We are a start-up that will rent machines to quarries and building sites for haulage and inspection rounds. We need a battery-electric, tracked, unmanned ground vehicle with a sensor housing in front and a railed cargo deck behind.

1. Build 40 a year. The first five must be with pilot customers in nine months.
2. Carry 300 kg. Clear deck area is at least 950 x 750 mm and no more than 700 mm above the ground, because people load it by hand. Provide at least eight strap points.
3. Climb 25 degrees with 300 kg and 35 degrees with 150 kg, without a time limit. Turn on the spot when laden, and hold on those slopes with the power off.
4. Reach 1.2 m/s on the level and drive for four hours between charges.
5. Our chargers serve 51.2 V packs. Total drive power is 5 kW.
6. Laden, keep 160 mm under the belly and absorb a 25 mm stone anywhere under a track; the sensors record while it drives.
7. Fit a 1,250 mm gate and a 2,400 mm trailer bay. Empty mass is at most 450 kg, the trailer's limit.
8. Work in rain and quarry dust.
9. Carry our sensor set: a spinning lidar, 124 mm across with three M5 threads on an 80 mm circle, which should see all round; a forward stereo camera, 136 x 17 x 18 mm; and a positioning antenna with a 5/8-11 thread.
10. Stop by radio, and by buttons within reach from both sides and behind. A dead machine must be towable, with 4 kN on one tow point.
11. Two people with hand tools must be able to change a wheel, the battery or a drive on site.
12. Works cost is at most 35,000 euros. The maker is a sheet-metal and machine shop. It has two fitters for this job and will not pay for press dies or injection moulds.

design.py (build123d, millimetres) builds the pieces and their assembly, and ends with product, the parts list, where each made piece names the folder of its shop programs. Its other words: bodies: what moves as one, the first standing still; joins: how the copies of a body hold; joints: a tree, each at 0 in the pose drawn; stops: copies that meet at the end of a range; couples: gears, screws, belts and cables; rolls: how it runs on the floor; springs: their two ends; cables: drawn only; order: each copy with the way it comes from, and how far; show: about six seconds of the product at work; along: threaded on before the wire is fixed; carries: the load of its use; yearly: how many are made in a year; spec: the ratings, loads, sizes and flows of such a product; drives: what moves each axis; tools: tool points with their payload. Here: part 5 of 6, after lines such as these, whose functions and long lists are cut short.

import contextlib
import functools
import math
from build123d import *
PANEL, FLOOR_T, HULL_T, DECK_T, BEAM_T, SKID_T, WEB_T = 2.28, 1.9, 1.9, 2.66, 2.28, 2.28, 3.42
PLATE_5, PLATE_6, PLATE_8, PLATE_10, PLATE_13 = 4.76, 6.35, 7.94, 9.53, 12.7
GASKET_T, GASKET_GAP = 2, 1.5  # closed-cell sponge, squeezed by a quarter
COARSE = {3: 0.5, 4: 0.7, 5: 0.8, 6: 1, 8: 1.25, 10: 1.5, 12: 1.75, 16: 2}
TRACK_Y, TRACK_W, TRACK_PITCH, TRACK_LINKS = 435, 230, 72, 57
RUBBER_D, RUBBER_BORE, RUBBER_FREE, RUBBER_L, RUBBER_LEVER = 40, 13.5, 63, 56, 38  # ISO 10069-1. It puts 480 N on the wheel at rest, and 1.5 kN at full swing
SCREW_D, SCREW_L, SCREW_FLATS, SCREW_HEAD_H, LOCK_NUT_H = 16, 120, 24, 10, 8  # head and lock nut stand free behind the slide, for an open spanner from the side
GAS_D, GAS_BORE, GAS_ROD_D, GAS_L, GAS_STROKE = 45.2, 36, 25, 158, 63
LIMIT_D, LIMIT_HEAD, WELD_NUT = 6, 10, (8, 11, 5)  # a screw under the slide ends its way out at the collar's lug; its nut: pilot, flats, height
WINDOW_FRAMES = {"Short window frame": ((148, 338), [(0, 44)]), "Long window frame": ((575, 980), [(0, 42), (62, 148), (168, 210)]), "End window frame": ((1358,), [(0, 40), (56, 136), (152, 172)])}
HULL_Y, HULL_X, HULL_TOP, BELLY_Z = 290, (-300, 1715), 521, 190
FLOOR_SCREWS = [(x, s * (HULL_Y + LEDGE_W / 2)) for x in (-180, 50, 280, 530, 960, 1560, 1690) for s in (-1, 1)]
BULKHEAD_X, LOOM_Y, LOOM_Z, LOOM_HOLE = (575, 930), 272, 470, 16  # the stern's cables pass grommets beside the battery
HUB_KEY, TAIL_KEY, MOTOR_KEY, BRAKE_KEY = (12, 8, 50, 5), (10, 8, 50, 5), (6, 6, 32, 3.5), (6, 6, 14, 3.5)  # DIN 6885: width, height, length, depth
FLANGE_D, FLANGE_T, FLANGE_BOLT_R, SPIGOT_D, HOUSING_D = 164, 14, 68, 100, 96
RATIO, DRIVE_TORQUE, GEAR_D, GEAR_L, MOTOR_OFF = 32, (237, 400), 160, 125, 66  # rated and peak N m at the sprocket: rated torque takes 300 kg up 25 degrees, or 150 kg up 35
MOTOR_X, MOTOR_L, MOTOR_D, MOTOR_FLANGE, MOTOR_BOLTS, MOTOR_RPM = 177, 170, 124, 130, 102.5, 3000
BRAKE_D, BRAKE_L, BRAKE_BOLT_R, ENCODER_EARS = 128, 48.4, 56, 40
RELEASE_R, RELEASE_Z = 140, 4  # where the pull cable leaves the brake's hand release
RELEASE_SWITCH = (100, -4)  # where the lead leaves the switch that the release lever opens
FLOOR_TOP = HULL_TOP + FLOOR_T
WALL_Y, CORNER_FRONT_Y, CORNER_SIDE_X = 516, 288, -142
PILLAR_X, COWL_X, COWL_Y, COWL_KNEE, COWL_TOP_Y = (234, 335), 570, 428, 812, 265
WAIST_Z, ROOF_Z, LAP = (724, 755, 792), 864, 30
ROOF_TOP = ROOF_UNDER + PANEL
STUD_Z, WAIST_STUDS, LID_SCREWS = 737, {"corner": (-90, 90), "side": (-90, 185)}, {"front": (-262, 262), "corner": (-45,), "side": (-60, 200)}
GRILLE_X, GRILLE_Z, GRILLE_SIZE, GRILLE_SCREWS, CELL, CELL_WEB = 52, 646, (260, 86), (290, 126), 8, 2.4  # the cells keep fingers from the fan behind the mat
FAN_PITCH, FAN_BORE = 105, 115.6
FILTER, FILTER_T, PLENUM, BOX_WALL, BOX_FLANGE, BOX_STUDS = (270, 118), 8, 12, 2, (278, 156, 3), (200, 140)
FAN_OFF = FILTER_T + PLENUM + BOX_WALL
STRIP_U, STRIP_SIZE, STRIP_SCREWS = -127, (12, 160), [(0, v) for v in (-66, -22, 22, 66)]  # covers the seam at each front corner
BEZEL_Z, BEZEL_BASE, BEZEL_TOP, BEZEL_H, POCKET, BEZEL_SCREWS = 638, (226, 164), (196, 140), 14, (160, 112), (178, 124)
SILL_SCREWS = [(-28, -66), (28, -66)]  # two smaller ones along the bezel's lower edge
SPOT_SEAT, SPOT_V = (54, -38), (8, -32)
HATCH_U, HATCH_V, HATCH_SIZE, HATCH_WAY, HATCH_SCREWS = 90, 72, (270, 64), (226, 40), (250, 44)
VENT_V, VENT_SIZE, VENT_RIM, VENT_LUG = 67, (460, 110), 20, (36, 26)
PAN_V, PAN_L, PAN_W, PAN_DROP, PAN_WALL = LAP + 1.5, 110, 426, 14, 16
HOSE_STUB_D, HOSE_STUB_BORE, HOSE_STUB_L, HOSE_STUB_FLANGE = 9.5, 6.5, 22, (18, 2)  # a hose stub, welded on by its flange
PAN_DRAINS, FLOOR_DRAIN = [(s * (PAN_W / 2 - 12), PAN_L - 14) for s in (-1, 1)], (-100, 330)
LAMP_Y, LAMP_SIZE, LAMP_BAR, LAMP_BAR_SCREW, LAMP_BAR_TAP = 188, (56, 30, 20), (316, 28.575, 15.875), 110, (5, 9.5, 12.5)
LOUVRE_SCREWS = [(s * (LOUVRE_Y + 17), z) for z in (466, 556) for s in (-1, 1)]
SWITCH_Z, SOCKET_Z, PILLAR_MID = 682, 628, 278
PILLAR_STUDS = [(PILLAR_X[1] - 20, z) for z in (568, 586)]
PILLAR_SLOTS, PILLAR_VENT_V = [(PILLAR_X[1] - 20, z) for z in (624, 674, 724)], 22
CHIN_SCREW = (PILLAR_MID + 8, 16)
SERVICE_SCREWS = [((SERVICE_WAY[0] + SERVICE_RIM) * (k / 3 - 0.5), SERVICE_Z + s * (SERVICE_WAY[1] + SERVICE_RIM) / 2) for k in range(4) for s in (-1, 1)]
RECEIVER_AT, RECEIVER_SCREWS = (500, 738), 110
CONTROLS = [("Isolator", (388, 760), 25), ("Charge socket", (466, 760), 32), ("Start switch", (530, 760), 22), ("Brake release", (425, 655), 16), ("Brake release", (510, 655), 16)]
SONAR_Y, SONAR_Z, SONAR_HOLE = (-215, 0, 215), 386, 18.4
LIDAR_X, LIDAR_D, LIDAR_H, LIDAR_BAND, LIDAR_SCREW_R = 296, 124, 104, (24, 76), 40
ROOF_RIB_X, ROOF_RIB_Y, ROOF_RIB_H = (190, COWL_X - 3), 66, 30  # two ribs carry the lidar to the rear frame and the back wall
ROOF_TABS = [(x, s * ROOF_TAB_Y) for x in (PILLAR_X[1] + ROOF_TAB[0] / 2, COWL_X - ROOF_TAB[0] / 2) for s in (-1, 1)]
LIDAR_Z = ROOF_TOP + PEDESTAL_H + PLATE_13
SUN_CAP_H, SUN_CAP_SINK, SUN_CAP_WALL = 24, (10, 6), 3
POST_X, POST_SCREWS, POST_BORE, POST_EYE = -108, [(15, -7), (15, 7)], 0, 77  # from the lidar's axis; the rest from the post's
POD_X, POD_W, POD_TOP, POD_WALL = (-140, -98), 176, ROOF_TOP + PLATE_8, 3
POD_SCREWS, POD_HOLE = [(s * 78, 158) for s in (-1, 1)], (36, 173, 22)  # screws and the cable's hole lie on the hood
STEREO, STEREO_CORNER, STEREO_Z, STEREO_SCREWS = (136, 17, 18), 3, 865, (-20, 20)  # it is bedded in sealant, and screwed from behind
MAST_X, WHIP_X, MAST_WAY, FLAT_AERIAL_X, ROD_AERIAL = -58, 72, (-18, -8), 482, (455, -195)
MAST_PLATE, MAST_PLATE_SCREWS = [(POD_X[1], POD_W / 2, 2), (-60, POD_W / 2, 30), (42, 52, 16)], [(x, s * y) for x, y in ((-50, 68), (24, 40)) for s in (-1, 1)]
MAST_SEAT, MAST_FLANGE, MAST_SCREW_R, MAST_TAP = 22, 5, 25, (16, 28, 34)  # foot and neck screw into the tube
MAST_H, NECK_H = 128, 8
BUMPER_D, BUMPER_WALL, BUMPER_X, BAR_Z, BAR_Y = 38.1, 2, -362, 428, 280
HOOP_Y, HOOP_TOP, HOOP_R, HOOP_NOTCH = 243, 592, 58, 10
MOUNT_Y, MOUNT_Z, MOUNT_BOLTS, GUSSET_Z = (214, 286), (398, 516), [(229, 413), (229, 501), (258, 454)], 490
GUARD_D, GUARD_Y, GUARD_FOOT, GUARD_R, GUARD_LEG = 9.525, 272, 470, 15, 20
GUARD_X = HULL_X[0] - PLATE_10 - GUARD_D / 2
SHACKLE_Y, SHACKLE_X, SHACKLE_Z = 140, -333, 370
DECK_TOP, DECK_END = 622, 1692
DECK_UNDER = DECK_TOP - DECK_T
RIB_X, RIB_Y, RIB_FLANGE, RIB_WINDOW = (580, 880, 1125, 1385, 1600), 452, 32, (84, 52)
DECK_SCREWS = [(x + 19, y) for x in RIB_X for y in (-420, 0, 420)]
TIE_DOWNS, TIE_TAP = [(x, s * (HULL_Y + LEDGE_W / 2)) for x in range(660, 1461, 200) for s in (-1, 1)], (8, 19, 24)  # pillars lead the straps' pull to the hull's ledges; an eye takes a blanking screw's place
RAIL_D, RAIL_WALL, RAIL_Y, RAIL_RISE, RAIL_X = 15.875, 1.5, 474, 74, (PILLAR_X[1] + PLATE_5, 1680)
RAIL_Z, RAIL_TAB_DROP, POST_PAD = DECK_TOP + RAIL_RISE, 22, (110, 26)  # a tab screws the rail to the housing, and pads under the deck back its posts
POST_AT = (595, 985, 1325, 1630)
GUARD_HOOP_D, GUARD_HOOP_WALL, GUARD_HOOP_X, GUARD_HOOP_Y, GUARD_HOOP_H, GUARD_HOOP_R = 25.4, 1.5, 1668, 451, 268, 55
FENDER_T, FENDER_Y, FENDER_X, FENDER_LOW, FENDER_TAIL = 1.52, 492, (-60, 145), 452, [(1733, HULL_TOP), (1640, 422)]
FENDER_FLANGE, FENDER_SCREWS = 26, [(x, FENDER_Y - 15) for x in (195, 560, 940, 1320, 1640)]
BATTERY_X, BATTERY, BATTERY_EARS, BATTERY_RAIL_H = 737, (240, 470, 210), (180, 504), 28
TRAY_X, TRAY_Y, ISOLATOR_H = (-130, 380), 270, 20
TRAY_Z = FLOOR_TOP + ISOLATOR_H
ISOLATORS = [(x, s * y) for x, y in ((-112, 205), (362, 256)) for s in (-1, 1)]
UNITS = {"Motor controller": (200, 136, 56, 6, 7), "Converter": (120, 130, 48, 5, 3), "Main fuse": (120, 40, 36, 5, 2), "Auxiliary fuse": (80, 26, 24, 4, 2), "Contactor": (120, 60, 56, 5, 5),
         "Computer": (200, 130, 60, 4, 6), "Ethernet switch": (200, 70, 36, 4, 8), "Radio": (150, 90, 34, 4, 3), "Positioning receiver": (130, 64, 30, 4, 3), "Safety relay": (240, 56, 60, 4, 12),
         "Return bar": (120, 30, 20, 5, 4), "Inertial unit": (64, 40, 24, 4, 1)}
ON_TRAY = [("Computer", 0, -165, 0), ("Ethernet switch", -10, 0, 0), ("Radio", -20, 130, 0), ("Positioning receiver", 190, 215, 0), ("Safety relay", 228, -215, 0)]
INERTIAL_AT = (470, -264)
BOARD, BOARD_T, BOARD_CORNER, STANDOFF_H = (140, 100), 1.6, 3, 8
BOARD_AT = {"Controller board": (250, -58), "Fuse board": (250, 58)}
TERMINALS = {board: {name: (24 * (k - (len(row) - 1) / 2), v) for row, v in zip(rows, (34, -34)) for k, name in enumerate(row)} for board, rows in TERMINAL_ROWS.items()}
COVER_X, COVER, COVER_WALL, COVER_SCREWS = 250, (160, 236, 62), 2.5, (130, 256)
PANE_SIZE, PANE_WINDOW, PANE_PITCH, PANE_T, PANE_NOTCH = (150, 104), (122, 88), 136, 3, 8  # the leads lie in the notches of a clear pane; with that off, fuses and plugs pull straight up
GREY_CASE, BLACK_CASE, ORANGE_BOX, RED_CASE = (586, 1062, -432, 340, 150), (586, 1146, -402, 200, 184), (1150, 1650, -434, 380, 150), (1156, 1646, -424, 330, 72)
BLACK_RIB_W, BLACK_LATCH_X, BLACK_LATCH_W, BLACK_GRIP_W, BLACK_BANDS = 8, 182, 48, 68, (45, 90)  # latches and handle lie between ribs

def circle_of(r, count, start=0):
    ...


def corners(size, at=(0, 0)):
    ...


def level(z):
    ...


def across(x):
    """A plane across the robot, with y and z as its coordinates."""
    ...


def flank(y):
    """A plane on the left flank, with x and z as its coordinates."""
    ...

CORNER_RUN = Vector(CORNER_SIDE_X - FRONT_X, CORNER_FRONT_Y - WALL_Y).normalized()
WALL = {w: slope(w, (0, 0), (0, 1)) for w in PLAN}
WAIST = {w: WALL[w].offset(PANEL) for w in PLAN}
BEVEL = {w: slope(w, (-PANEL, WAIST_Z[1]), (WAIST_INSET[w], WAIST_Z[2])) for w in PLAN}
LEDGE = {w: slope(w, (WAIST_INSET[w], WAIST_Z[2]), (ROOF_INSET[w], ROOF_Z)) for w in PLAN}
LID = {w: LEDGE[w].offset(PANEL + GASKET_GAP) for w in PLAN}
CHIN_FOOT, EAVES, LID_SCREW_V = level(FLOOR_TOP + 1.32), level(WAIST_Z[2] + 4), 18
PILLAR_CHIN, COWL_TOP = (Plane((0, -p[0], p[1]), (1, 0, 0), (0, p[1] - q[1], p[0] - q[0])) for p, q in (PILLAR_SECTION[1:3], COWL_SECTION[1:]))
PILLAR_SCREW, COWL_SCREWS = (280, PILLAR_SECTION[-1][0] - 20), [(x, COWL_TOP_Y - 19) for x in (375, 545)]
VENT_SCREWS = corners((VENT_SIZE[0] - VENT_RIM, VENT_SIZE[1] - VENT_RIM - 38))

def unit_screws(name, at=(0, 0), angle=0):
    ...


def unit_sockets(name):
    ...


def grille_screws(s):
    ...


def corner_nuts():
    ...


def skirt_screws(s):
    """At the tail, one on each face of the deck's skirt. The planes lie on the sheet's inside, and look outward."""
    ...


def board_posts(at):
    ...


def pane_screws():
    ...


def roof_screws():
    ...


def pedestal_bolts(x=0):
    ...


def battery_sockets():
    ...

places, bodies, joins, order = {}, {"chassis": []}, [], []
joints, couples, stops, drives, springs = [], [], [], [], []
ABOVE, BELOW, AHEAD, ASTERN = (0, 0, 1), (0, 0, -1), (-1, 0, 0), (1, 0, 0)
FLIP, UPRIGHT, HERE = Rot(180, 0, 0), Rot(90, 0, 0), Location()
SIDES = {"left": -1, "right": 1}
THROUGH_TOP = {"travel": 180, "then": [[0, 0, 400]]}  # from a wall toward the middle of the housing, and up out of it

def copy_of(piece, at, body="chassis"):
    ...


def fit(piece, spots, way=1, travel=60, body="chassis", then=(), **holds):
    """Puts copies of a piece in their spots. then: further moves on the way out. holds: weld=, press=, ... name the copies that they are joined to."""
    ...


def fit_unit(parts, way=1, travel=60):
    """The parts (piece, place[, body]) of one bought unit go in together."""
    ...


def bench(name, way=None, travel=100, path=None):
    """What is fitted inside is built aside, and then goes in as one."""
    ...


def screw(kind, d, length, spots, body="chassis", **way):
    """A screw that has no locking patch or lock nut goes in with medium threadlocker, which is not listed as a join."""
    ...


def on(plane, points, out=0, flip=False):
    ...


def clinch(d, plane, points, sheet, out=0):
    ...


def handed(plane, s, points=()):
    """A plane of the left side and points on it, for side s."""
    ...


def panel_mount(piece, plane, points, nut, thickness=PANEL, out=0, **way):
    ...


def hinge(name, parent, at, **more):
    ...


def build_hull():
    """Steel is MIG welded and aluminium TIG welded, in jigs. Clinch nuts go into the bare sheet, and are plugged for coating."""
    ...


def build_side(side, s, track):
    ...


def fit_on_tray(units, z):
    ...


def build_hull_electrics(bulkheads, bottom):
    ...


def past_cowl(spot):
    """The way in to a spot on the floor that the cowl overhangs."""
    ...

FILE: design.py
def build_body():
    """Seams of the fixed sheets that are not welded, and the flanges of lamp pockets and filter boxes, are closed with polyurethane sealant, which is not drawn."""
    with bench("body", ABOVE, 120):
        floor = fit("Floor", Pos(0, 0, HULL_TOP))
        clinch(6, level(HULL_TOP), ISOLATORS, floor)
        fit("Clinch nut M5", on(level(FLOOR_TOP), [(x, s * y) for x, y in FENDER_SCREWS for s in SIDES.values()]), travel=8, press=floor)
        clinch(4, level(HULL_TOP), unit_screws("Inertial unit", INERTIAL_AT), floor)
        frame = fit("Rear frame", across(PILLAR_X[1] - PANEL).location, ABOVE, weld=floor)
        clinch(6, across(PILLAR_X[1] - PANEL), [(s * RAIL_Y, RAIL_Z - RAIL_TAB_DROP) for s in SIDES.values()], frame)
        front = fit("Front wall", HERE, AHEAD, weld=floor)
        clinch(5, WALL["front"], LOUVRE_SCREWS[2:], front)
        fit("Nose shield", WALL["front"].location * Pos(0, 0, PANEL), weld=front)
        cowls = []
        for side, s in SIDES.items():
            hand = side.capitalize()
            corner = fit(f"{hand} corner wall", HERE, handed(WALL["corner"], s)[0].z_dir, weld=[floor, front])
            clinch(4, *handed(WALL["corner"], s, corner_nuts()), corner)
            strip = on(*handed(WALL["corner"], s, [(STRIP_U, BEZEL_Z)]), PANEL)[0]
            fit("Corner strip", strip)
            screw("Button screw", 4, 8, on(strip, STRIP_SCREWS, PANEL))
            wall = fit(f"{hand} side wall", HERE, (0, s, 0), weld=[floor, corner])
            inlet = on(*handed(WALL["side"], s, [(GRILLE_X, GRILLE_Z)]))[0]
            clinch(6, inlet, grille_screws(s), wall)
            fit("Clinch stud", on(inlet, corners(BOX_STUDS), PANEL, True), -1, 15, press=wall)
            with bench(f"{side} pillar", (0, s, 0), 160):
                pillar = fit(f"{hand} pillar", HERE, weld=[floor, frame])
                clinch(5, level(ROOF_Z), [(PILLAR_SCREW[0], s * PILLAR_SCREW[1])], pillar)
                clinch(5, *handed(WAIST["side"], s, PILLAR_STUDS), pillar)
                clinch(5, *handed(PILLAR_CHIN, s, [CHIN_SCREW]), pillar)
            cowls.append(fit(f"{hand} cowl", HERE, ASTERN, weld=[floor, frame]))
            clinch(5, level(ROOF_Z), [(x, s * y) for x, y in COWL_SCREWS], cowls[-1])
            for plane, spots in ((WAIST["side"], PILLAR_STUDS), (PILLAR_CHIN, [CHIN_SCREW])):
                screw("Button screw", 5, 10, on(*handed(plane, s, spots), PANEL))  # they blank mounting points
            patches = [at * Rot(0, 0, 90) for at in on(*handed(WAIST["side"], s, PILLAR_SLOTS), 0, True)] + on(*handed(BEVEL["side"], s, [(PILLAR_MID, PILLAR_VENT_V)]), 0, True)
            fit("Vent patch", patches, 1, 20, glue=pillar)
            fit("Drain spigot", Pos(FLOOR_DRAIN[0], s * FLOOR_DRAIN[1], FLOOR_TOP), 1, 30, weld=floor)
        back = fit("Back wall", across(COWL_X).location, ASTERN, weld=[floor, *cowls])
        clinch(5, across(COWL_X), SERVICE_SCREWS, back)
        for k, (spot, wall) in enumerate(zip(ROOF_TABS, (frame, frame, back, back)), 1):
            with bench(f"roof tab {k}", ABOVE, 20):
                clinch(5, level(ROOF_Z), [spot], fit("Roof tab", Pos(*spot, ROOF_Z), weld=wall))
        for x in RIB_X:
            with bench(f"rib at {x}", ABOVE, 400):
                clinch(6, level(DECK_UNDER - PANEL), [p for p in DECK_SCREWS if x < p[0] < x + RIB_FLANGE], fit("Deck rib", Pos(x, 0, 0), weld=floor))
    under_cowl = [p for p in FLOOR_SCREWS if PILLAR_X[1] < p[0] < COWL_X]
    screw("Flange bolt", 6, 10, on(level(FLOOR_TOP), [p for p in FLOOR_SCREWS if p not in under_cowl]))
    for spot in under_cowl:
        screw("Flange bolt", 6, 10, on(level(FLOOR_TOP), [spot]), **past_cowl(spot))
    fit("Tie pillar", on(level(FLOOR_TOP), TIE_DOWNS))
    for side, s in SIDES.items():
        screw("Cap screw", TIE_TAP[0], 25, on(level(HULL_TOP - PLATE_6), [p for p in TIE_DOWNS if p[1] * s > 0], 0, True), then=[[0, s * 300, 0]])
        fit(f"{side.capitalize()} fender", HERE, BELOW, 2, then=[[0, s * 300, 0]])
        screw("Button screw", 5, 8, on(level(HULL_TOP - FENDER_T), [(x, s * y) for x, y in FENDER_SCREWS], 0, True), then=[[-40, 0, 0], [0, 0, -95], [0, s * 200, 0]])
    fit("Cowl baffle", flank(COWL_Y).location, -1, 30, then=[[-20, 0, 0], [0, 210, 0], [0, 0, 260]], glue=cowls[0])
    fit("Cowl frame", flank(COWL_Y + PANEL).location, glue=cowls[0])
    for (side, s), cowl in zip(SIDES.items(), cowls):
        fit(f"{side.capitalize()} cowl cap", HERE, ABOVE, glue=cowl)
    fit("Skirt seal", Pos(0, 0, FLOOR_TOP), ASTERN, 250, then=[[0, 0, 120]], glue=floor)
    fit("Deck end gasket", [Plane((PILLAR_X[1] + GASKET_T / 2, 0, 0), (0, s, 0), (s, 0, 0)).location for s in SIDES.values()], ASTERN, 20, glue=frame)
    for side, s in SIDES.items():
        plane, (middle,) = handed(WALL["side"], s, [(GRILLE_X, GRILLE_Z)])
        at, fan = on(plane, [middle])[0], corners((FAN_PITCH, FAN_PITCH))
        with bench(f"{side} air inlet", path=[[0, -s * 160, 0], [0, 0, 320]]):
            fit("Filter box", at * FLIP)
            fit("Fan", at * Pos(0, 0, -FAN_OFF) * FLIP)
            fit("Tapping screw 4.2x38", on(at, fan, -FAN_OFF - 25, True))
        fit("Flange nut M5", on(at, corners(BOX_STUDS), -BOX_FLANGE[2], True), **THROUGH_TOP)
        fit("Filter mat", at * FLIP, -1)
        with bench(f"{side} side cover", (0, s, 0), 40):
            fit("Side grille", at, -1, weld=fit("Side cover", Pos(0, s * (WALL_Y + 1.5 * PANEL), 0) * UPRIGHT))
        screw("Button screw", 6, 10, on(at, grille_screws(s), 2 * PANEL))
        plane, (middle,) = handed(WALL["corner"], s, [(0, BEZEL_Z)])
        at = on(plane, [middle], PANEL)[0]
        with bench(f"{side} lamp pocket", plane.z_dir, 90):
            fit(f"{side.capitalize()} lamp pocket", at)
            for spot in spot_places(s):
                fit_unit([("Spot lamp", spot), ("Spot lens", spot)])
                fit("Panel nut M16", spot * Pos(0, 0, -3) * FLIP, 1, 20)
        screw("Button screw", 5, 25, on(at, corners(BEZEL_SCREWS), BEZEL_H))
        screw("Button screw", 4, 20, on(at, SILL_SCREWS, BEZEL_H))
        fit("Flange nut M5", on(at, corners(BEZEL_SCREWS), -PANEL, True), 1, 15)
        plane, (switch, socket) = handed(WAIST["side"], s, [(PILLAR_MID, SWITCH_Z), (PILLAR_MID, SOCKET_Z)])
        fit_unit([(piece, on(plane, [switch], PANEL)[0]) for piece in ("Side stop", "Side stop button")])
        fit("Panel nut M22", on(plane, [switch], 0, True), **THROUGH_TOP)
        panel_mount("Service socket", plane, [socket], "Panel nut M22", out=PANEL, **THROUGH_TOP)


def spot_places(s):
    wall = handed(WALL["corner"], s)[0].location * Pos(0, BEZEL_Z, PANEL)
    seat = Plane((-s * SPOT_SEAT[0], 0, SPOT_SEAT[1]), (0, 1, 0), (s * CORNER_RUN.X, 0, -CORNER_RUN.Y))
    return [wall * at for at in on(seat, [(v, 0) for v in SPOT_V])]


def build_electronics():
    top = TRAY_Z + PLATE_5
    fit("Inertial unit", Pos(*INERTIAL_AT, FLOOR_TOP), **past_cowl(INERTIAL_AT))
    screw("Cap screw", 4, 10, on(level(FLOOR_TOP + 4), unit_screws("Inertial unit", INERTIAL_AT)), **past_cowl(INERTIAL_AT))
    for spot in ISOLATORS:
        fit("Rubber mount", on(level(FLOOR_TOP), [spot]), **past_cowl(spot))
    with bench("electronics", path=[[0, 0, 20], [-60, 0, 0], [0, 0, 330]]):
        fit("Electronics tray", Pos(0, 0, TRAY_Z))
        fit_on_tray(ON_TRAY, top)
        for board, at in BOARD_AT.items():
            fit("Board standoff", on(level(top), board_posts(at)))
            fit(board, Pos(*at, top + STANDOFF_H))
            screw("Cap screw", 3, 6, on(level(top + STANDOFF_H + BOARD_T), board_posts(at)))
        fit("Board cover", Pos(COVER_X, 0, top))
        screw("Cap screw", 4, 10, on(level(top + 4), corners(COVER_SCREWS, (COVER_X, 0))))
        for pane, at in zip(("Cover pane", "Fuse pane"), BOARD_AT.values()):
            fit(pane, Pos(*at, top + COVER[2]))
        fit("Tapping screw 4.2x13", on(Pos(COVER_X, 0, top + COVER[2] + PANE_T), pane_screws()))
    for spot in ISOLATORS:
        screw("Cap screw", 6, 10, on(level(top), [spot]), **past_cowl(spot))


def build_controls():
    for piece, spot, d in CONTROLS:
        panel_mount(piece, *handed(flank(COWL_Y), 1, [spot]), f"Panel nut M{d}", out=PANEL, travel=240, then=[[0, 0, 260]])
    fit("Stop receiver", on(flank(COWL_Y + PANEL), [RECEIVER_AT]))
    screw("Button screw", 5, 10, on(flank(COWL_Y), [(RECEIVER_AT[0], RECEIVER_AT[1] + s * RECEIVER_SCREWS / 2) for s in SIDES.values()], 0, True), travel=240, then=[[0, 0, 260]])


def build_deck():
    """It slides on from astern, under the brake handles, and comes off so with the controls in place."""
    with bench("deck", ASTERN, 1450):
        deck = fit("Deck", HERE)
        fit("Tail plate", HERE, ASTERN, weld=deck)
        for plane in (*skirt_screws(-1), *skirt_screws(1)):
            clinch(5, plane, [(0, 0)], deck)
            screw("Button screw", 5, 10, on(plane, [(0, 0)], DECK_T))  # they blank mounting points
        feet, posts = [(GUARD_HOOP_X, s * GUARD_HOOP_Y) for s in SIDES.values()], [(x, s * RAIL_Y) for s in SIDES.values() for x in POST_AT]
        fit("Post pad", on(level(DECK_UNDER), posts), -1, glue=deck)  # bonded, since a weld would soften the deck here
        with bench("railing", ABOVE):
            hoop, rails = fit("Rear hoop", Pos(GUARD_HOOP_X, 0, DECK_TOP)), []
            fit("Tail rail", Pos(GUARD_HOOP_X, 0, RAIL_Z) * UPRIGHT, BELOW, 100, weld=hoop)
            fit("Hoop foot", on(level(DECK_TOP), feet), -1, weld=hoop)
            for s in SIDES.values():
                at = Plane((0, s * RAIL_Y, RAIL_Z), (0, 1, 0), ASTERN).location
                link = fit("Rail link", Pos(GUARD_HOOP_X, s * GUARD_HOOP_Y, RAIL_Z) * (HERE if s > 0 else FLIP), (0, s, 0), weld=hoop)
                rail = fit("Side rail", at, (0, s, 0), weld=link)
                fit("Rail post", on(level(DECK_TOP), [p for p in posts if p[1] * s > 0]), -1, weld=rail)
                fit("Rail tab", at * Pos(0, 0, PILLAR_X[1]), AHEAD, weld=rail)
                rails.append((rail, at))
            for rail, at in rails:
                fit("Rail plug", at * Pos(0, 0, RAIL_X[1]), press=rail)
        screw("Flange bolt", 8, 16, on(level(DECK_UNDER), feet, 0, True))
        screw("Flange bolt", 6, 20, on(level(DECK_UNDER - PLATE_6), posts, 0, True))
        fit("Deck seal", Pos(0, 0, DECK_TOP), 1, 260, glue=deck)
    screw("Button screw", 6, 12, on(level(DECK_TOP), DECK_SCREWS))
    screw("Button screw", TIE_TAP[0], 16, on(level(DECK_TOP), TIE_DOWNS))
    for s in SIDES.values():
        screw("Button screw", 6, 12, on(across(RAIL_X[0]), [(s * RAIL_Y, RAIL_Z - RAIL_TAB_DROP)]), then=[[0, s * 100, 0]])
    at = across(COWL_X + PANEL + GASKET_GAP).location
    with bench("service hatch", ASTERN):
        fit("Service gasket", at, -1, glue=fit("Service hatch", at))
    screw("Button screw", 5, 10, on(at, SERVICE_SCREWS, PANEL))
    return deck


def build_waist_and_bumper():
    for side, s in SIDES.items():
        for w in ("side", "corner"):
            plane, studs = handed(WAIST[w], s, [(u, STUD_Z) for u in WAIST_STUDS[w]])
            with bench(f"{side} {w} waist rail", plane.z_dir, 80):
                rail = fit(f"{side.capitalize()} {w} waist rail", HERE)
                fit("Clinch stud", on(plane, studs, PANEL, True), -1, 15, press=rail)
                clinch(5, *handed(LEDGE[w], s, [(u, LID_SCREW_V) for u in LID_SCREWS[w]]), rail)
            fit("Flange nut M5", on(plane, studs, -PANEL, True), **THROUGH_TOP)
    front = WAIST["front"]
    with bench("front waist rail", AHEAD):
        clinch(5, LEDGE["front"], [(u, LID_SCREW_V) for u in LID_SCREWS["front"]], fit("Front waist rail", HERE))
    for at in on(front, [(s * LAMP_Y, STUD_Z) for s in SIDES.values()], PANEL):
        fit_unit([("Marker lamp", at), ("Marker lens", at)])
        fit("Flange nut M8", at * Pos(0, 0, -2 * PANEL) * FLIP, **THROUGH_TOP)
    fit("Lamp bar", on(front, [(0, STUD_Z)], PANEL))
    screw("Button screw", 5, 12, on(WALL["front"], [(s * LAMP_BAR_SCREW, STUD_Z) for s in SIDES.values()], 0, True), **THROUGH_TOP)
    fit("Front grille", Pos(HULL_X[0], 0, 0), AHEAD)
    screw("Button screw", 5, 10, on(WALL["front"], LOUVRE_SCREWS, 2 * PANEL))
    with bench("bumper", AHEAD):
        bar = fit("Bumper bar", Pos(BUMPER_X, 0, BAR_Z) * UPRIGHT)
        hoop = fit("Bumper hoop", Pos(BUMPER_X, 0, BAR_Z), weld=bar)
        for s in SIDES.values():
            fit("Bar cap", Pos(BUMPER_X, s * BAR_Y, BAR_Z) * Rot(-90 * s, 0, 0), weld=bar)
            stay = fit("Bumper stay", Pos(BUMPER_X, s * GUARD_Y, BAR_Z) * UPRIGHT, ASTERN, weld=bar)
            gusset = fit("Bumper gusset", Pos(BUMPER_X, s * HOOP_Y, GUSSET_Z) * UPRIGHT, ASTERN, weld=hoop)
            mount = fit("Bumper mount", Plane((HULL_X[0] - PLATE_10 / 2, 0, 0), (0, s, 0), (s, 0, 0)).location, ASTERN, weld=[stay, gusset])
            fit("Guard rod", Pos(GUARD_X, s * GUARD_Y, 0), (0, s, 0), weld=mount)
    for side, s in SIDES.items():
        screw("Cap screw", 10, 12, on(across(HULL_X[0] + HULL_T), [(s * y, z) for y, z in MOUNT_BOLTS]), travel=90, then=[[0, -s * 100, 0], [0, 0, 600]])
        at, body = Pos(SHACKLE_X, s * SHACKLE_Y, SHACKLE_Z) * UPRIGHT, f"{side} shackle"
        fit("Shackle", at, BELOW, body=body)
        fit("Shackle pin", at, body=body)
        hinge(body, "chassis", at, slack=True)


def build_roof():
    top, hood = level(ROOF_TOP), LID["front"]
    with bench("roof", ABOVE):
        roof = fit("Roof", HERE)
        for side, s in SIDES.items():
            shoulder = fit(f"{side.capitalize()} shoulder", HERE, (0, s, 0), weld=roof)
            plane, (middle,) = handed(LID["side"], s, [(HATCH_U, HATCH_V)])
            clinch(4, plane, corners(HATCH_SCREWS, middle), shoulder)
            at = on(plane, [middle], PANEL + GASKET_GAP)[0]
            with bench(f"{side} shoulder hatch", plane.z_dir):
                fit("Hatch gasket", at, -1, glue=fit("Shoulder hatch", at))
            screw("Button screw", 4, 12, on(at, corners(HATCH_SCREWS), PANEL))
        vent = on(hood, [(0, VENT_V)])[0]
        clinch(5, vent, VENT_SCREWS, roof)
        pan = hood.location * Pos(0, PAN_V)
        cheeks = fit("Drip pan cheek", [pan * Plane.YZ.offset(s * (PAN_W - PANEL) / 2).location for s in SIDES.values()], -hood.z_dir, weld=roof)
        tray = fit("Drip pan", pan * Rot(-PAN_DROP, 0, 0), -1, weld=[roof, *cheeks])
        fit("Drain spigot", on(pan * Rot(-PAN_DROP, 0, 0), PAN_DRAINS, -PANEL, True), 1, 30, weld=tray)
        fit("Roof rib", [Pos(0, s * ROOF_RIB_Y, ROOF_TOP - PANEL) * UPRIGHT for s in SIDES.values()], BELOW, weld=roof)
        fit("Vent screen", vent * Pos(0, 0, PANEL))
        fit("Vent frame", vent * Pos(0, 0, 2 * PANEL))
        screw("Button screw", 5, 20, on(vent, VENT_SCREWS, 2 * PANEL + PLATE_10))
        with bench("camera pod", hood.z_dir):
            fit("Camera pod", HERE)
            fit("Stereo camera", on(across(POD_X[0]), [(0, STEREO_Z)]), -1, 40)
            screw("Cap screw", 4, 12, on(across(POD_X[0] + STEREO[2] + POD_WALL), [(y, STEREO_Z) for y in STEREO_SCREWS]), travel=70)
        fit("Tapping screw 4.2x13", on(hood, POD_SCREWS, 0, True))
        with bench("mast", ABOVE):
            foot = Pos(MAST_X, 0, POD_TOP)
            fit("Mast plate", Pos(0, 0, ROOF_TOP))
            fit("Mast foot", foot)
            screw("Button screw", 5, 12, on(foot, circle_of(MAST_SCREW_R, 4, 45), MAST_FLANGE))
            for piece, z in (("Mast tube", MAST_SEAT), ("Mast neck", MAST_SEAT + MAST_H), ("Positioning antenna", MAST_SEAT + MAST_H + NECK_H)):
                fit(piece, foot * Pos(0, 0, z))
        screw("Flange bolt", 6, 10, on(top, MAST_PLATE_SCREWS, -PANEL, True))
        fit_unit([(piece, Pos(WHIP_X, 0, ROOF_TOP)) for piece in ("Whip base", "Whip beacon", "Whip")])
        fit("Panel nut M16", on(top, [(WHIP_X, 0)], -PANEL, True))
        panel_mount("Flat antenna", top, [(FLAT_AERIAL_X, 0)], "Panel nut M16")
        panel_mount("Rod antenna", top, [ROD_AERIAL], "Panel nut M16")
        fit("Lidar pedestal", Pos(LIDAR_X, 0, ROOF_TOP))
        at, holes = Pos(LIDAR_X, 0, LIDAR_Z), circle_of(LIDAR_SCREW_R, 3)
        with bench("lidar", ABOVE):
            fit("Lidar plate", at)
            by = fit_unit([("Lidar", at), ("Lidar rotor", at, "lidar")])
            screw("Cap screw", 5, 20, on(at, holes, -PLATE_13, True))
            post = fit("Camera post", at * Pos(POST_X, 0, 0))
            fit("Tapping screw 4.2x22", on(at * Pos(POST_X, 0, 0), POST_SCREWS, -PLATE_13, True))
            fit("Front camera", at * Pos(POST_X - 10, 0, POST_EYE) * Rot(0, -90, 0), glue=post)
        screw("Flange bolt", 6, 75, on(top, pedestal_bolts(LIDAR_X), -PANEL, True))
        fit("Sun cap", at * Pos(0, 0, LIDAR_H))
        screw("Cap screw", 5, 25, on(at, holes, LIDAR_H + SUN_CAP_H - SUN_CAP_SINK[1]))
        fit("Roof tape", HERE, BELOW, 120, glue=roof)
    screw("Button screw", 5, 10, roof_screws())
    hinge("lidar", "chassis", at, axis=[0, 0, 1])
    drives.append({"joint": "lidar", "by": by, "rated": 0.05, "peak": 0.1, "speed": 3600})


def load_cargo(deck):
    at = lambda case, z: Pos((case[0] + case[1]) / 2, case[2], z)
    grey, lid, *_ = fit_unit([(piece, at(GREY_CASE, DECK_TOP)) for piece in ("Grey case", "Grey case lid", "Grey case handle", "Grey case latch")], 1, 300)
    box = fit_unit([(piece, at(ORANGE_BOX, DECK_TOP)) for piece in ("Tool box", "Tool box door")], 1, 300)[0]
    straps = fit_unit([(piece, at(RED_CASE, DECK_TOP + ORANGE_BOX[4])) for piece in ("Red case straps", "Red case")], 1, 200)[0]
    stacked = at(BLACK_CASE, DECK_TOP + GREY_CASE[4])
    black = fit_unit([(piece, stacked) for piece in ("Black case", "Black case lid", "Black case handle")] + [("Black case latch", stacked * Pos(s * BLACK_LATCH_X, 0)) for s in SIDES.values()], 1, 200)[0]
    joins.extend([[grey, deck, "rests"], [black, lid, "rests"], [box, deck, "rests"], [straps, box, "rests"]])


tracks = [copy_of("Track", Pos(0, s * TRACK_Y, 0) * UPRIGHT) for s in SIDES.values()]
hull_bulkheads, hull_bottom = build_hull()
for (side, s), track in zip(SIDES.items(), tracks):
    build_side(side, s, track)
build_hull_electrics(hull_bulkheads, hull_bottom)
build_body()
build_electronics()
build_controls()
cargo_deck = build_deck()
build_waist_and_bumper()
build_roof()
order.append({"put": tracks, "in_place": "wound"})  # with the outer wheel halves off, the endless track is hooked over the sprocket, led over the drawn-in idler, and tensioned
load_cargo(cargo_deck)


# ======== Cables
def socket(name, k, copy=0):
    """A plug is a point, and the way that its cable leaves."""
    return plug(name, (*unit_sockets(name)[k], UNITS[name][2] + 10), copy=copy)


def plug(piece, point, way=ABOVE, copy=0):
    at = places[piece][copy]
    return (at * Pos(*point)).position, (at * Pos(*way)).position - at.position


def tail(piece, length, copy=0, aside=0):
    return plug(piece, (aside, 0, -length), BELOW, copy)


def terminal(board, name, aside=0):
    u, v = TERMINALS[f"{board} board"][name]
    return plug(f"{board} board", (u + aside, v, BOARD_T))


def to(x=None, y=None, z=None):
    return x, y, z


def lay(d, colour, start, end, *moves, bend=3.4):
    """Runs a cable from plug to plug by the moves, straight out of each plug and round each corner at a radius of so many diameters."""
    points = [start[0]]
    for move in moves:
        points.append(Vector([new if new is not None else old for new, old in zip(move, points[-1])]))
        if len(points) == 2:
            points[1] += start[1] * max(0, 4 * d - (points[1] - start[0]).dot(start[1]))
            points.insert(1, start[0] + start[1] * (points[1] - start[0]).dot(start[1]))
    last = end[0] + end[1] * max(4 * d, (points[-1] - end[0]).dot(end[1]))
    kept = points[:2]
    for p in points[2:]:
        kept += [p] * (min((p - kept[-1]).length, (p - last).length) > 7 * d)
    kept += [last, end[0]]
    through = [(start[0], start[1])]
    for a, b, c in zip(kept, kept[1:], kept[2:]):
        before, after = (b - a).normalized(), (c - b).normalized()
        back = bend * d * math.tan(math.radians(before.get_angle(after)) / 2)
        through += [(b - before * back, before), (b + after * back, after)] * (back > 0.5)
    through.append((end[0], -end[1]))
    cables.append({"d": d, "finish": f"{colour} rubber", "through": [["chassis", [round(v, 2) for v in p], [round(v, 4) for v in way]] for p, way in through]})


def lay_power():
    battery = {name: plug("Battery", (*at, BATTERY[2] + 12)) for name, at in battery_sockets().items()}
    lay(12, "red", battery["plus"], socket("Main fuse", 1), to(z=492))
    lay(12, "red", socket("Main fuse", 0), tail("Isolator", 55, aside=6.2), to(z=760), to(382, 250))
    lay(12, "red", tail("Isolator", 55, aside=-6.2), socket("Contactor", 4), to(y=310), to(497, 0, 700))
    lay(12, "red", socket("Contactor", 0), socket("Contactor", 4, 1), to(z=520))
    lay(12, "black", battery["minus"], socket("Return bar", 3), to(z=492))
    lay(10, "orange", tail("Charge socket", 36), battery["charge"], to(y=330), to(530, 215, 680), to(530, 215, 475), to(590, 110))
    lay(5, "red", socket("Contactor", 3), socket("Auxiliary fuse", 1), to(z=512))
    lay(5, "red", socket("Auxiliary fuse", 0), socket("Converter", 1), to(z=474))
    lay(5, "black", socket("Return bar", 2), socket("Converter", 2), to(z=466))
    lay(7, "red", socket("Converter", 0), terminal("Fuse", "supply"), to(z=650), to(350, 120))
    for k, (side, s) in enumerate(SIDES.items()):
        lay(12, "red", socket("Contactor", k, 1), socket("Motor controller", 6, k), to(z=500 + 14 * k))
        lay(12, "black", socket("Return bar", 1 - k), socket("Motor controller", 5, k), to(z=528 - 28 * k))
        lay(14, "orange", plug("Motor", (0, 88, 78), (0, 1, 0), k), socket("Motor controller", 4, k), to(y=s * 55), to(z=505))
        lay(6, "grey", plug("Motor", (0, 88, 112), (0, 1, 0), k), socket("Motor controller", 3, k), to(y=s * 30), to(z=476))
        lay(5, "grey", plug("Encoder", (0, 42, 19), (0, 1, 0), k), socket("Motor controller", 2, k), to(y=s * 14), to(380, z=340), to(z=470), to(182))
        lay(5, "blue", plug("Brake", (0, 72, 41), (0, 1, 0), k), terminal("Controller", f"{side} brake"), to(y=s * 40), to(z=466), to(420, s * 30), to(z=668 + 24 * k), to(380, -130), to(202 + 24 * k))
        lay(5, "black", plug("Brake", (0, RELEASE_R, RELEASE_Z), BELOW, k), tail("Brake release", 40, k), to(308), to(z=430), to(408 + 110 * k, s * 100, 500 + 60 * k), to(425 + 85 * k, 200, 655), bend=8)
    lay(5, "purple", battery["CAN"], socket("Motor controller", 1, 1), to(z=484), to(560, 90), to(200, 90))
    lay(5, "purple", socket("Motor controller", 0, 1), socket("Motor controller", 0), to(z=490))
    lay(5, "purple", socket("Motor controller", 1), terminal("Controller", "CAN"), to(z=484), to(230, -100), to(405), to(z=625), to(226, -62))

def lay_controls():
    for k, (name, load) in enumerate((("controller", terminal("Controller", "supply")), ("computer", socket("Computer", 5)), ("network", socket("Ethernet switch", 7)), ("safety", socket("Safety relay", 0)))):
        lay(5, "red", terminal("Fuse", name), load, to(z=642 + 6 * k))
    lay(5, "purple", terminal("Controller", "host"), socket("Computer", 4), to(z=690))
    lay(6, "yellow", socket("Safety relay", 1), terminal("Controller", "stop"), to(z=698))
    lay(4, "blue", socket("Safety relay", 2), terminal("Controller", "enable"), to(z=684))
    lay(5, "yellow", tail("Start switch", 36), socket("Safety relay", 5), to(y=300), to(400, -150, 730))
    lay(5, "yellow", plug("Stop receiver", (0, 0, 8), BELOW), socket("Safety relay", 6), to(y=-300))
    lay(5, "yellow", tail("Stop button", 47), socket("Safety relay", 7), to(1620), to(1540, -LOOM_Y, LOOM_Z), to(550), to(520, -215), to(z=713))
    for k, (side, s) in enumerate(SIDES.items()):
        lay(5, "yellow", socket("Contactor", 2, k), socket("Safety relay", 9 - k), to(z=660 + 14 * k))
        lay(5, "yellow", tail("Side stop", 36, k), socket("Safety relay", 3 + k), to(y=s * 400), to(z=720 + 7 * k), *[to(y=20)] * k)
        lay(5, "yellow", plug("Brake", (0, *RELEASE_SWITCH), BELOW, k), socket("Safety relay", 10 + k), to(323), to(z=330), to(345, s * 56, 370), to(z=440), to(386, s * 50, 490), to(z=706 + 6 * k))
        lay(5, "green", tail("Service socket", 26, k), socket("Ethernet switch", 5 + k), to(y=s * 380), to(140), to(z=734))
        lay(3, "red", plug("Fan", (0, -60, 12), (0, -1, 0), 2 + k), terminal("Fuse", f"{side} fan", -1.6), to(z=722), to(y=s * 420), to(z=742 + 4 * k))
        lay(3, "red", plug("Fan", (0, 60, 12), (0, 1, 0), k), terminal("Fuse", f"{side} fan", 1.6), to(392), to(z=632 + 5 * k), to(y=130))
    heads = [[tail("Ultrasonic head", 30, k, aside) for aside in (-2.5, 2.5)] for k in range(2 * len(SONAR_Y))]
    for k in (0, 1, 3, 4):
        lay(4, "grey", heads[k][1], heads[k + 1][0], to())
    lay(4, "grey", heads[2][1], terminal("Controller", "front sonar"), to(-220), to(y=-60), to(z=752), to(298))
    lay(4, "grey", heads[5][1], terminal("Controller", "rear sonar"), to(1620), to(1540, LOOM_Y, LOOM_Z - 2.5), to(560), to(538, 190), to(z=640), to(y=-97))
    lamps = [("Spot lamp", 13, 0), ("Spot lamp", 13, 1), ("Marker lamp", 18, 1), ("Marker lamp", 18, 0), ("Spot lamp", 13, 3), ("Spot lamp", 13, 2)]
    lay(4, "white", terminal("Controller", "lamps"), tail(*lamps[0], 2.1), to(z=758), to(y=-300), to(-60))
    for a, b in zip(lamps, lamps[1:]):
        lay(4, "white", tail(*a, -2.1), tail(*b, 2.1), to(-90 if a[0] != b[0] else None))


def lay_data():
    lay(5, "green", socket("Computer", 3), socket("Ethernet switch", 4), to(z=650))
    lay(5, "green", socket("Radio", 0), socket("Ethernet switch", 0), to(z=630))
    lay(6, "green", tail("Lidar", 12), socket("Ethernet switch", 3), to(z=800))
    lay(5, "green", tail("Rear camera", 30), socket("Ethernet switch", 2), to(1640), to(1560, LOOM_Y, LOOM_Z + 2.5), to(550), to(515, 225), to(z=600), to(440, 60, 660), to(z=772), to(-40))
    lay(3, "black", tail("Front camera", 0), socket("Ethernet switch", 1), to(LIDAR_X + POST_X + POST_BORE), to(z=LIDAR_Z - PLATE_13 - 5), to(LIDAR_X - 20), to(z=810))
    lay(4, "black", plug("Stereo camera", (-POD_HOLE[0], 0, STEREO[2] + 5)), socket("Computer", 0), to(-92), to(z=790))
    lay(4, "black", socket("Inertial unit", 0), socket("Computer", 2), to(z=774))
    lay(4, "black", socket("Positioning receiver", 0), socket("Computer", 1), to(z=782))
    lay(4, "black", tail("Positioning antenna", -8, aside=24), socket("Positioning receiver", 1), to(z=1010), to(MAST_X + 22, -26, 965), to(*MAST_WAY, 925), to(z=830))
    lay(5, "black", tail("Flat antenna", 14), socket("Positioning receiver", 2), to(z=800))
    lay(5, "black", tail("Rod antenna", 14), socket("Radio", 2), to(z=790))
    lay(5, "black", tail("Whip base", 14, aside=-3), socket("Radio", 1), to(z=812))
    lay(3, "red", tail("Whip base", 14, aside=3), terminal("Fuse", "beacon"), to(z=822))


def lay_drains():
    """Rubber hoses of 9 bore, pushed onto their spigots under spring clips, which are not drawn."""
    end = lambda copy: plug("Drain spigot", (0, 0, HOSE_STUB_L), copy=copy)
    for k in range(len(SIDES)):
        lay(13, "black", end(3 - k), end(k), to(z=735), to(*tuple(end(k)[0])[:2], 690))


# Supply rails
#   51.2 V, 200 A: battery, 200 A main fuse, isolator, two contactors in series, both motor controllers (60 A rated, 150 A peak each) on 35 mm2, back by the return bar. The charge socket goes to the battery's fused port.
#   24 V, 15 A: converter, fed from the first contactor's live stud through the 15 A auxiliary fuse; the fuse board shares it out to the controller board (3 A), computer (5 A), Ethernet switch (3 A), safety relay (5 A),
#     the two fans of each side and the beacon (1 A each).
#   24 V stop rail, 3 A: from the safety relay, through a contact of each of its two channels, to the controller board's "stop" plug. Only it feeds the brakes; its cable carries no other 24 V.
#   5 V, 1 A: the controller board's regulator; each motor controller feeds its own Hall sensors and encoder; the computer feeds its USB units.
# Loads and inputs
#   Left and right motor: its controller, by an orange phase cable (3 x 10 mm2) and a grey one for Hall sensors and thermistor. Encoders: their controller, by a grey cable.
#   Left and right brake (1.25 A): a MOSFET each on the controller board, by blue cables; a suppressor diode drops the current at once. A black pull cable from each brake's lever to a handle on the right cowl frees it for towing.
#   Each contactor's coil (0.2 A): one channel of the safety relay, by a yellow cable that brings its mirror contact back, so that a welded one bars the next start. A stop cuts the drives twice over, and sets the brakes.
#   Three stop buttons (both flanks and the stern, two contacts each), the stop receiver and the start switch: the safety relay's inputs, by yellow cables; the controller board's enable, by a blue one.
#   Each brake's release switch (two contacts, one in each channel): the safety relay, by a yellow cable. While a tow handle is out the contactors stay open and the start switch does nothing, so it never drives without its brakes.
#   Lamps (1.2 A): the board's fourth MOSFET, by a white two-core chain through four spots and two markers. Two inlet fans, two drive fans and the beacon: the fuse board, by red cables.
#   CAN, purple: battery, right and left motor controller, controller board, computer. Six ultrasonic heads: the controller board, by a grey chain to each end.
#   Lidar with its motor, both cameras, radio, two service sockets, computer: the Ethernet switch, with power. Stereo camera, inertial unit, positioning receiver: the computer's USB. Four antennas: coaxial cables.
# The cables are tied in looms every 150 mm and behind each grommet. Ties and plugs are not drawn
cables = []
lay_power()
lay_controls()
lay_data()
lay_drains()

# ======== Pieces
STEEL, STRONG, SHEET_AL, BAR_AL = "mild steel S235", "structural steel S355", "aluminium 5052-H32", "aluminium 6061-T6"
BLACK, GREY, LIGHT, ORANGE, GEAR = "#1b1b1c paint", "#47494c paint", "#64676b paint", "#e2571c paint", "#2b2825 paint"
MADE = {
    (STEEL, BLACK): ["Bulkhead", "Hull ledge", "Deck gusset", "Lashing eye", "Battery rail"],
    (STRONG, BLACK): ["Hull side", "Nose plate", "Belly plate", "Belly skid", "Drive doubler", "Hull stringer", "Bow frame", "Cross tube", "Stub axle", "Tow lug", "Cross web", "Tube doubler"],
    (STEEL, GEAR): ["Side beam", "Beam back", "Beam cap", "Beam collar", "Beam band", *WINDOW_FRAMES, "Beam bracket", "Stop plate", "Wiper plate", "Sprocket disc"],
    (STRONG, GEAR): ["Bracket sleeve", "Spring seat", "First hanger", "Front arm", "Middle arm", "Rear arm", "Hanger cheek", "Front cheek", "Rear cheek", "Hanger web", "Front web", "Arm rib"],
    (STRONG, "#34312e zinc"): ["Idler slide", "Idler axle"],
    (STEEL, "#34312e zinc"): ["Slide cap"],
    (STEEL, ORANGE): ["Bumper bar", "Bumper hoop", "Bar cap", "Bumper stay", "Bumper gusset", "Bumper mount", "Guard rod", "Side rail", "Tail rail", "Rail tab", "Rail link", "Rear hoop", "Hoop foot"],
    (STRONG, ORANGE): ["Rail post"],
    ("steel C45", GEAR): ["Sprocket", "Sprocket hub", "Boss cap"],
    ("steel C45", "#34312e zinc"): ["Wheel axle", "Wheel sleeve", "Bearing spacer", "Roller axle", "Roller spacer"],
    ("steel C45", "#34312e nickel"): ["Pivot pin"],
    ("alloy steel 42CrMo4", "steel"): ["Drive shaft"],
    ("spring steel", "blackened steel"): ["Follower spring"],
    ("aluminium A356", "#302b27 paint"): ["Road wheel", "Swing link", "Idler"],
    (BAR_AL, "#302b27 paint"): ["Bearing housing", "Sprocket drum", "Clamp ring"],
    (BAR_AL, BLACK): ["Mast plate", "Mast tube"],
    (BAR_AL, GREY): ["Lidar plate", "Vent frame", "Drain spigot"],
    (BAR_AL, ORANGE): ["Lamp bar"],
    (BAR_AL, "aluminium"): ["Mast foot", "Mast neck", "Post pad", "Power tray", "Electronics tray", "Follower cap", "Tie pillar"],
    (SHEET_AL, GREY): ["Front wall", "Nose shield", "Left corner wall", "Right corner wall", "Left side wall", "Right side wall", "Left pillar", "Right pillar", "Rear frame", "Left cowl", "Right cowl", "Back wall", "Floor",
                       "Corner strip", "Side cover", "Side grille", "Service hatch", "Roof tab", "Deck rib", "Deck", "Tail plate"],
    (SHEET_AL, LIGHT): ["Roof", "Left shoulder", "Right shoulder", "Shoulder hatch", "Roof rib", "Drip pan", "Drip pan cheek"],
    (SHEET_AL, ORANGE): ["Front waist rail", "Left corner waist rail", "Right corner waist rail", "Left side waist rail", "Right side waist rail"],
    (SHEET_AL, GEAR): ["Front grille", "Vent screen"],
    (SHEET_AL, BLACK): ["Left fender", "Right fender"],
    ("PA12", "#3c3e41 plastic"): ["Left lamp pocket", "Right lamp pocket", "Board cover", "Spring guide", "Filter box", "Cowl frame"],
    ("PA12", "black plastic"): ["Cowl baffle"],
    ("PA12", "#26282b plastic"): ["Lidar pedestal"],
    ("PA12", "#1f3440 plastic"): ["Sun cap"],
    ("PA12", "#5c5e60 plastic"): ["Camera pod", "Camera post", "Left cowl cap", "Right cowl cap"],
    ("acrylic", "clear"): ["Cover pane", "Fuse pane"],
    ("acetal (POM)", "black plastic"): ["Carrier roller", "Slide liner"],
    ("rubber NBR", "black rubber"): ["Slide wiper"],
    ("rubber NR", "#262422 rubber"): ["Tyre"],
    ("foam", "#0c0c0c foam"): ["Filter mat", "Service gasket", "Hatch gasket", "Deck end gasket"],  # the mat is open-celled, the gaskets are closed-cell EPDM
    ("FR4", "green"): ["Controller board", "Fuse board"],
}


def thread(male, d, z0, z1, at=((0, 0),), pitch=None):
    return [{"male": male, "d": d, "pitch": pitch or COARSE[d], "from": [x, y, z0], "to": [x, y, z1]} for x, y in at]


def bought(name, material, finish, grams, threads=(), **more):
    return {"bought": name, "material": material, "finish": finish, "grams": grams, **({"threads": list(threads)} if threads else {}), **more}


GEARBOX, MOTOR = f"right-angle planetary gearbox {RATIO}:1, 250 N m rated, 500 N m peak, hollow shaft 32, sealed IP65", "brushless motor 48 V 2.5 kW, 3000 rpm, 8 N m, Hall sensors and thermistor, sealed IP65"
BRAKE, ENCODER = "spring-applied brake 12 N m, 24 V 30 W, bore 20, 128 x 48.4, sealed IP65, with hand release and its positive-opening switch, 2 NC", "hollow-shaft encoder 1024 lines, 5 V, bore 20 with clamp ring, sealed IP65"
GAS_SPRING = f"nitrogen die spring {GAS_D} x {GAS_L}, rod {GAS_ROD_D}, stroke {GAS_STROKE}, 7.4 kN at the start and 11.8 kN at the end, with wiper"
TAPER, LIDAR, WHIP = "taper roller bearing 30208, 40 x 80 x 19.75", "spinning 3D lidar, 32 beams, 24 V 12 W, with its motor", "whip antenna 433 MHz with amber status beacon 24 V 2 W"
SPOT, MARKER, SIDE_STOP = "LED spot lamp 24 V 6 W, M16", "LED marker lamp 24 V 2 W, M8 stud", "emergency stop button 22 mm, 30 mm head in a guard, pull release, 2 NC"
TRANSIT_CASE, INSTRUMENT_CASE = "long transit case 560 x 200 x 185", "instrument case 475 x 340 x 150"
PANEL_NUTS = {16: (1.5, 22, 5), 18: (1, 24, 4), 20: (1.5, 26, 6), 22: (1.5, 27, 6), 25: (1.5, 32, 6), 32: (1.5, 40, 6)}  # pitch, flats, height
panel_thread = lambda d, length: thread(True, d, 0, -length, pitch=PANEL_NUTS[d][0])
BOUGHT = {
    "Track": bought(f"light rubber track {TRACK_W} x {TRACK_PITCH} x {TRACK_LINKS} without steel core: aramid cord, glass-fibre cross rods with thin wear clips", "rubber NR", "#37322d rubber", 27000),
    "Gearbox": bought(GEARBOX, "aluminium A356", "#3a4f6b paint", 6500, thread(False, 10, 0, -20, circle_of(FLANGE_BOLT_R, 6))
                      + [{"male": False, "d": 8, "pitch": 1.25, "from": [MOTOR_X, y, z], "to": [MOTOR_X - 16, y, z]} for y, z in corners((MOTOR_BOLTS, MOTOR_BOLTS), (0, -MOTOR_OFF))]),
    "Gearbox output": bought(GEARBOX, "case-hardening steel 16MnCr5", "steel", 1900),
    "Gearbox input": bought(GEARBOX, "case-hardening steel 16MnCr5", "steel", 2100),
    "Motor": bought(MOTOR, "aluminium and steel", BLACK, 6200, thread(False, 6, MOTOR_L, MOTOR_L - 14, circle_of(BRAKE_BOLT_R, 3, 30))),
    "Motor rotor": bought(MOTOR, "steel C45", "steel", 2600),
    "Brake": bought(BRAKE, STEEL, "zinc steel", 2620, thread(False, 4, BRAKE_L, BRAKE_L - 10, circle_of(ENCODER_EARS, 2))),
    "Brake disc": bought(BRAKE, "steel hub, aluminium disc with linings", "black", 255),
    "Encoder": bought(ENCODER, "aluminium", "aluminium", 150),
    "Encoder disc": bought(ENCODER, "stainless steel 304", "steel", 50),
    "Taper bearing cup": bought(TAPER, "bearing steel 100Cr6", "ground steel", 139),
    "Taper bearing cone": bought(TAPER, "bearing steel 100Cr6", "ground steel", 281),
    "Bearing inner ring": {"bought": "BEARING 6204"},
    "Bearing outer ring": {"bought": "BEARING 6204"},
    "Roller bearing inner ring": {"bought": "BEARING 6002"},
    "Roller bearing outer ring": {"bought": "BEARING 6002"},
    "Recoil spring": bought(GAS_SPRING, "steel C45", "blackened steel", 600),
    "Recoil spring rod": bought(GAS_SPRING, "steel C45", "steel", 290),
    "Shaft nut": bought("slotted bearing lock nut KM8, M40 x 1.5, self-locking", "steel", "steel", 85, thread(False, 40, 0, 9, pitch=1.5)),
    "Shaft seal": bought("rotary shaft seal 50 x 85 x 10, type AS, nbr", "rubber NBR", "black rubber", 65),
    "Flange O ring": {"bought": "ORING 150x3", "material": "rubber NBR"},
    "Pivot bush": bought("flanged composite plain bush ISO 3547-1, 20 x 23 x 16.5, flange 30 x 1.5, PTFE on steel", "steel", "steel", 15),
    "Circlip 47": bought("bore circlip DIN 472 47 x 1.75, groove 49.5 x 1.85", "spring steel", "blackened spring steel", 6.5, flexible=True),
    "Circlip 15": bought("shaft circlip DIN 471 15 x 1, groove 14.3 x 1.1", "spring steel", "blackened spring steel", 0.7, flexible=True),
    **{f"Key {w}x{h}x{l}": bought(f"parallel key DIN6885 A {w} x {h} x {l}, steel C45", "steel C45", "steel", round(w * h * l * 0.0075)) for w, h, l, _ in (HUB_KEY, TAIL_KEY, MOTOR_KEY, BRAKE_KEY)},
    "Tension screw": {"bought": f"ISO4017 M{SCREW_D}x{SCREW_L}", "finish": "#3b3836 paint"},
    "Lock nut M16": {"bought": f"ISO4035 M{SCREW_D}", "finish": "#3b3836 paint"},
    "Shim ring": bought("shim ring DIN 988 32 x 45 x 1", STEEL, "steel", 6),
    "Grease nipple": bought("grease nipple DIN 71412 A, M6", "zinc steel", "zinc steel", 3.1, thread(True, 6, 0, -5.5)),
    "Rubber spring": bought(f"rubber compression spring ISO 10069-1 CR {RUBBER_D} x {RUBBER_FREE}, bore {RUBBER_BORE}, 70 Shore A, 3.6 kN at 22", "rubber CR", "black rubber", 96),
    "Rubber mount": bought("rubber buffer mount 25 x 20 M6, stud and tapped hole", "rubber NR", "black rubber", 28, thread(True, 6, 0, -10) + thread(False, 6, ISOLATOR_H, ISOLATOR_H - 7)),
    "Shackle": bought("bow shackle 1/2 inch, 2 t, screw pin", "steel C45", "#c8461c paint", 270),
    "Shackle pin": bought("bow shackle 1/2 inch, 2 t, screw pin", "steel C45", "#7a4a30 paint", 90),
    "Deck seal": bought("T-section gap seal for a 2.7 mm gap, cut to length", "rubber EPDM", "black rubber", 50, flexible=True),
    "Skirt seal": bought("self-adhesive closed-cell sponge lip profile 7 x 10 on a foot, cut to length", "EPDM foam", "#0c0c0c foam", 55, flexible=True),
    "Roof tape": bought("self-adhesive closed-cell sponge tape 20 x 2, cut to length", "EPDM foam", "#0c0c0c foam", 22, flexible=True),
    "Vent patch": bought("self-adhesive vent patch 46 x 26, oleophobic membrane on a polyester carrier, IP66", "PET", "black plastic", 0.3, flexible=True),
    "Bulkhead grommet": bought("push-in rubber grommet with a conical lip, hole 16, bore 12, panel 2", "rubber EPDM", "black rubber", 1.4, flexible=True),
    "Drain valve": bought("push-in one-way umbrella drain valve, hole 12, panel 2 to 3", "rubber EPDM", "black rubber", 1.2, flexible=True),
    "Bonded seal": bought("bonded seal M10, 10.7 x 16 x 1.5, nitrile, 400 bar", "zinc steel", "zinc steel", 1),
    "Weld nut M6": bought("hexagon weld nut DIN 929 M6, unplated", STEEL, "steel", 3.2, thread(False, LIMIT_D, -0.9, WELD_NUT[2])),
    "Rail plug": bought("ribbed tube end plug for tube dia. 16 x 1-2", "LDPE", "#e2571c plastic", 1),
    "Clinch stud": {"bought": "STUD M5x12"},
    "Board standoff": bought("hexagon standoff M3 x 8, male and female", "brass C360", "brass", 1.6, thread(True, 3, 0, -6) + thread(False, 3, STANDOFF_H, 2)),
    "Battery": bought("LiFePO4 battery pack 51.2 V 100 Ah, 200 A, sealed IP65, with BMS protection, thermistors and a fused charge port", "steel case", "#27435f paint", 43000),
    "Motor controller": bought("brushless motor controller 48 V, 60 A rated, 150 A peak, CAN, sealed IP65", "aluminium", BLACK, 1700),
    "Converter": bought("DC-DC converter 48 V to 24 V 15 A, fused, sealed", "aluminium", "aluminium", 900),
    "Main fuse": bought("fuse 200 A 80 V DC in its covered holder", "PA6-GF30 V0", "#b02a20 plastic", 180),
    "Auxiliary fuse": bought("fuse 15 A 80 V DC in its covered holder", "PA6-GF30 V0", "#b02a20 plastic", 50),
    "Contactor": bought("sealed DC contactor 80 V 300 A with precharge and mirror contact, coil 24 V 4 W with suppressor", "PA6-GF30 V0", "black plastic", 480),
    "Return bar": bought("covered busbar 300 A, four studs", "copper", "black plastic", 220),
    "Computer": bought("fanless perception computer 24 V 60 W, CAN and Ethernet, M12 sockets, sealed IP65", "aluminium", "#303236 paint", 1900),
    "Ethernet switch": bought("Ethernet switch 24 V 8 W, seven M12 ports with power, sealed IP65", "aluminium", "#2f5f8f paint", 520),
    "Radio": bought("data and command radio 24 V 8 W, sealed IP65", "aluminium", "#4c5a40 paint", 420),
    "Positioning receiver": bought("two-antenna GNSS receiver 5 V 2 W, sealed IP65", "aluminium", "aluminium", 230),
    "Safety relay": bought("two-channel safety relay 24 V with contactor monitoring, contacts 6 A", "PC V0", "#e0b818 plastic", 450),
    "Inertial unit": bought("inertial measurement unit 5 V 1 W", "aluminium", "#d9661f paint", 70),
    "Fan": bought("axial fan 120 x 120 x 25, 24 V 4 W, 135 m3/h", "PBT-GF30", "black plastic", 172),
    "Stop button": bought("emergency stop button 22 mm, 40 mm head, twist release, 2 NC", "PA6", "red plastic", 56, panel_thread(22, 20)),
    "Isolator": bought("battery isolator switch 300 A 80 V, M25", "PA6-GF30 V0", "red plastic", 260, panel_thread(25, 20)),
    "Charge socket": bought("charging socket 60 V 40 A with cap, M32", "PA6-GF30 V0", "black plastic", 90, panel_thread(32, 20)),
    "Rear camera": bought("Ethernet camera 3 W, M20 barrel", "aluminium", "black plastic", 45, panel_thread(20, 20)),
    "Front camera": bought("Ethernet bullet camera 3 W, 19 mm", "aluminium", "black plastic", 18),
    "Stereo camera": bought("stereo camera with a flat front glass, base 120, IP67, USB 5 V 2 W", "aluminium", "#5c5e60 plastic", 75, thread(False, 4, STEREO[2], STEREO[2] - 10, [(y, 0) for y in STEREO_SCREWS])),
    "Ultrasonic head": bought("ultrasonic range sensor 24 V 0.5 W, M18, bus", "PBT-GF30", "#22201e plastic", 25, panel_thread(18, 24)),
    "Spot lamp": bought(SPOT, "aluminium", "black plastic", 70, panel_thread(16, 13)),
    "Spot lens": bought(SPOT, "glass", "#eef0ff plastic", 8),
    "Marker lamp": bought(MARKER, "aluminium", "black plastic", 50, thread(True, 8, 0, -18)),
    "Marker lens": bought(MARKER, "PC", "#fbf8f4 plastic", 4),
    "Side stop": bought(SIDE_STOP, "PA6", "#2a2a2c plastic", 55, panel_thread(22, 20)),
    "Side stop button": bought(SIDE_STOP, "PA6", "#a02a28 plastic", 6),
    "Start switch": bought("start and reset push button 24 V, 22 mm", "PA6", "#2a2a2c plastic", 35, panel_thread(22, 20)),
    "Brake release": bought("turn-to-lock T handle M16 with its lined pull cable, 1 m", "zinc steel", "black plastic", 190, panel_thread(16, 20)),
    "Service socket": bought("Ethernet service socket with flap, 22 mm", "PA6", "black plastic", 35, panel_thread(22, 20)),
    "Stop receiver": bought("wireless emergency stop receiver 24 V 3 W", "PC", "black plastic", 380, thread(False, 5, 0, 12, [(0, s * RECEIVER_SCREWS / 2) for s in (-1, 1)])),
    "Lidar": bought(LIDAR, "aluminium", "#8d8782 paint", 900, thread(False, 5, 0, 12, circle_of(LIDAR_SCREW_R, 3)) + thread(False, 5, LIDAR_H, LIDAR_H - 12, circle_of(LIDAR_SCREW_R, 3))),
    "Lidar rotor": bought(LIDAR, "PC", "#0b2c4d plastic", 450),
    "Positioning antenna": bought("GNSS antenna 76 mm, 5/8-11", "aluminium", "#d6d6d4 paint", 130, thread(False, 15.875, 0, 24, pitch=2.309)),
    "Flat antenna": bought("GNSS heading antenna 160 mm, M16 stud", "ASA", "#25282c plastic", 420, panel_thread(16, 14)),
    "Rod antenna": bought("rod antenna 2.4 GHz on a spring base, M16 stud", "PA6", "black plastic", 90, panel_thread(16, 14)),
    "Whip base": bought(WHIP, "PA6", "black plastic", 80, panel_thread(16, 14)),
    "Whip beacon": bought(WHIP, "PC", "#9c5c14 plastic", 60),
    "Whip": bought(WHIP, "stainless steel 304", "steel", 12),
    "Black case": bought(TRANSIT_CASE, "PP", "#171718 plastic", 2500, prop=True),
    "Black case lid": bought(TRANSIT_CASE, "PP", "#1d1e20 plastic", 950, prop=True),
    "Black case latch": bought(TRANSIT_CASE, "PA6", "#2a2b2d plastic", 50, prop=True),
    "Black case handle": bought(TRANSIT_CASE, "PA6", "#2a2b2d plastic", 50, prop=True),
    "Grey case": bought(INSTRUMENT_CASE, "PP", "#454442 plastic", 3000, prop=True),
    "Grey case lid": bought(INSTRUMENT_CASE, "PP", "#52514f plastic", 1150, prop=True),
    "Grey case handle": bought(INSTRUMENT_CASE, "PP", "#e2701c plastic", 200, prop=True),
    "Grey case latch": bought(INSTRUMENT_CASE, "PP", "#e2601c plastic", 50, prop=True),
    "Tool box": bought("steel tool box 500 x 380 x 150", STEEL, "#141415 paint", 6500, prop=True),
    "Tool box door": bought("steel tool box 500 x 380 x 150", STEEL, ORANGE, 700, prop=True),
    "Red case": bought("rescue case 490 x 330 x 70 with straps", "ABS", "#8e1c20 plastic", 2200, prop=True),
    "Red case straps": bought("rescue case 490 x 330 x 70 with straps", "PA6", "#242426 plastic", 300, prop=True),
}
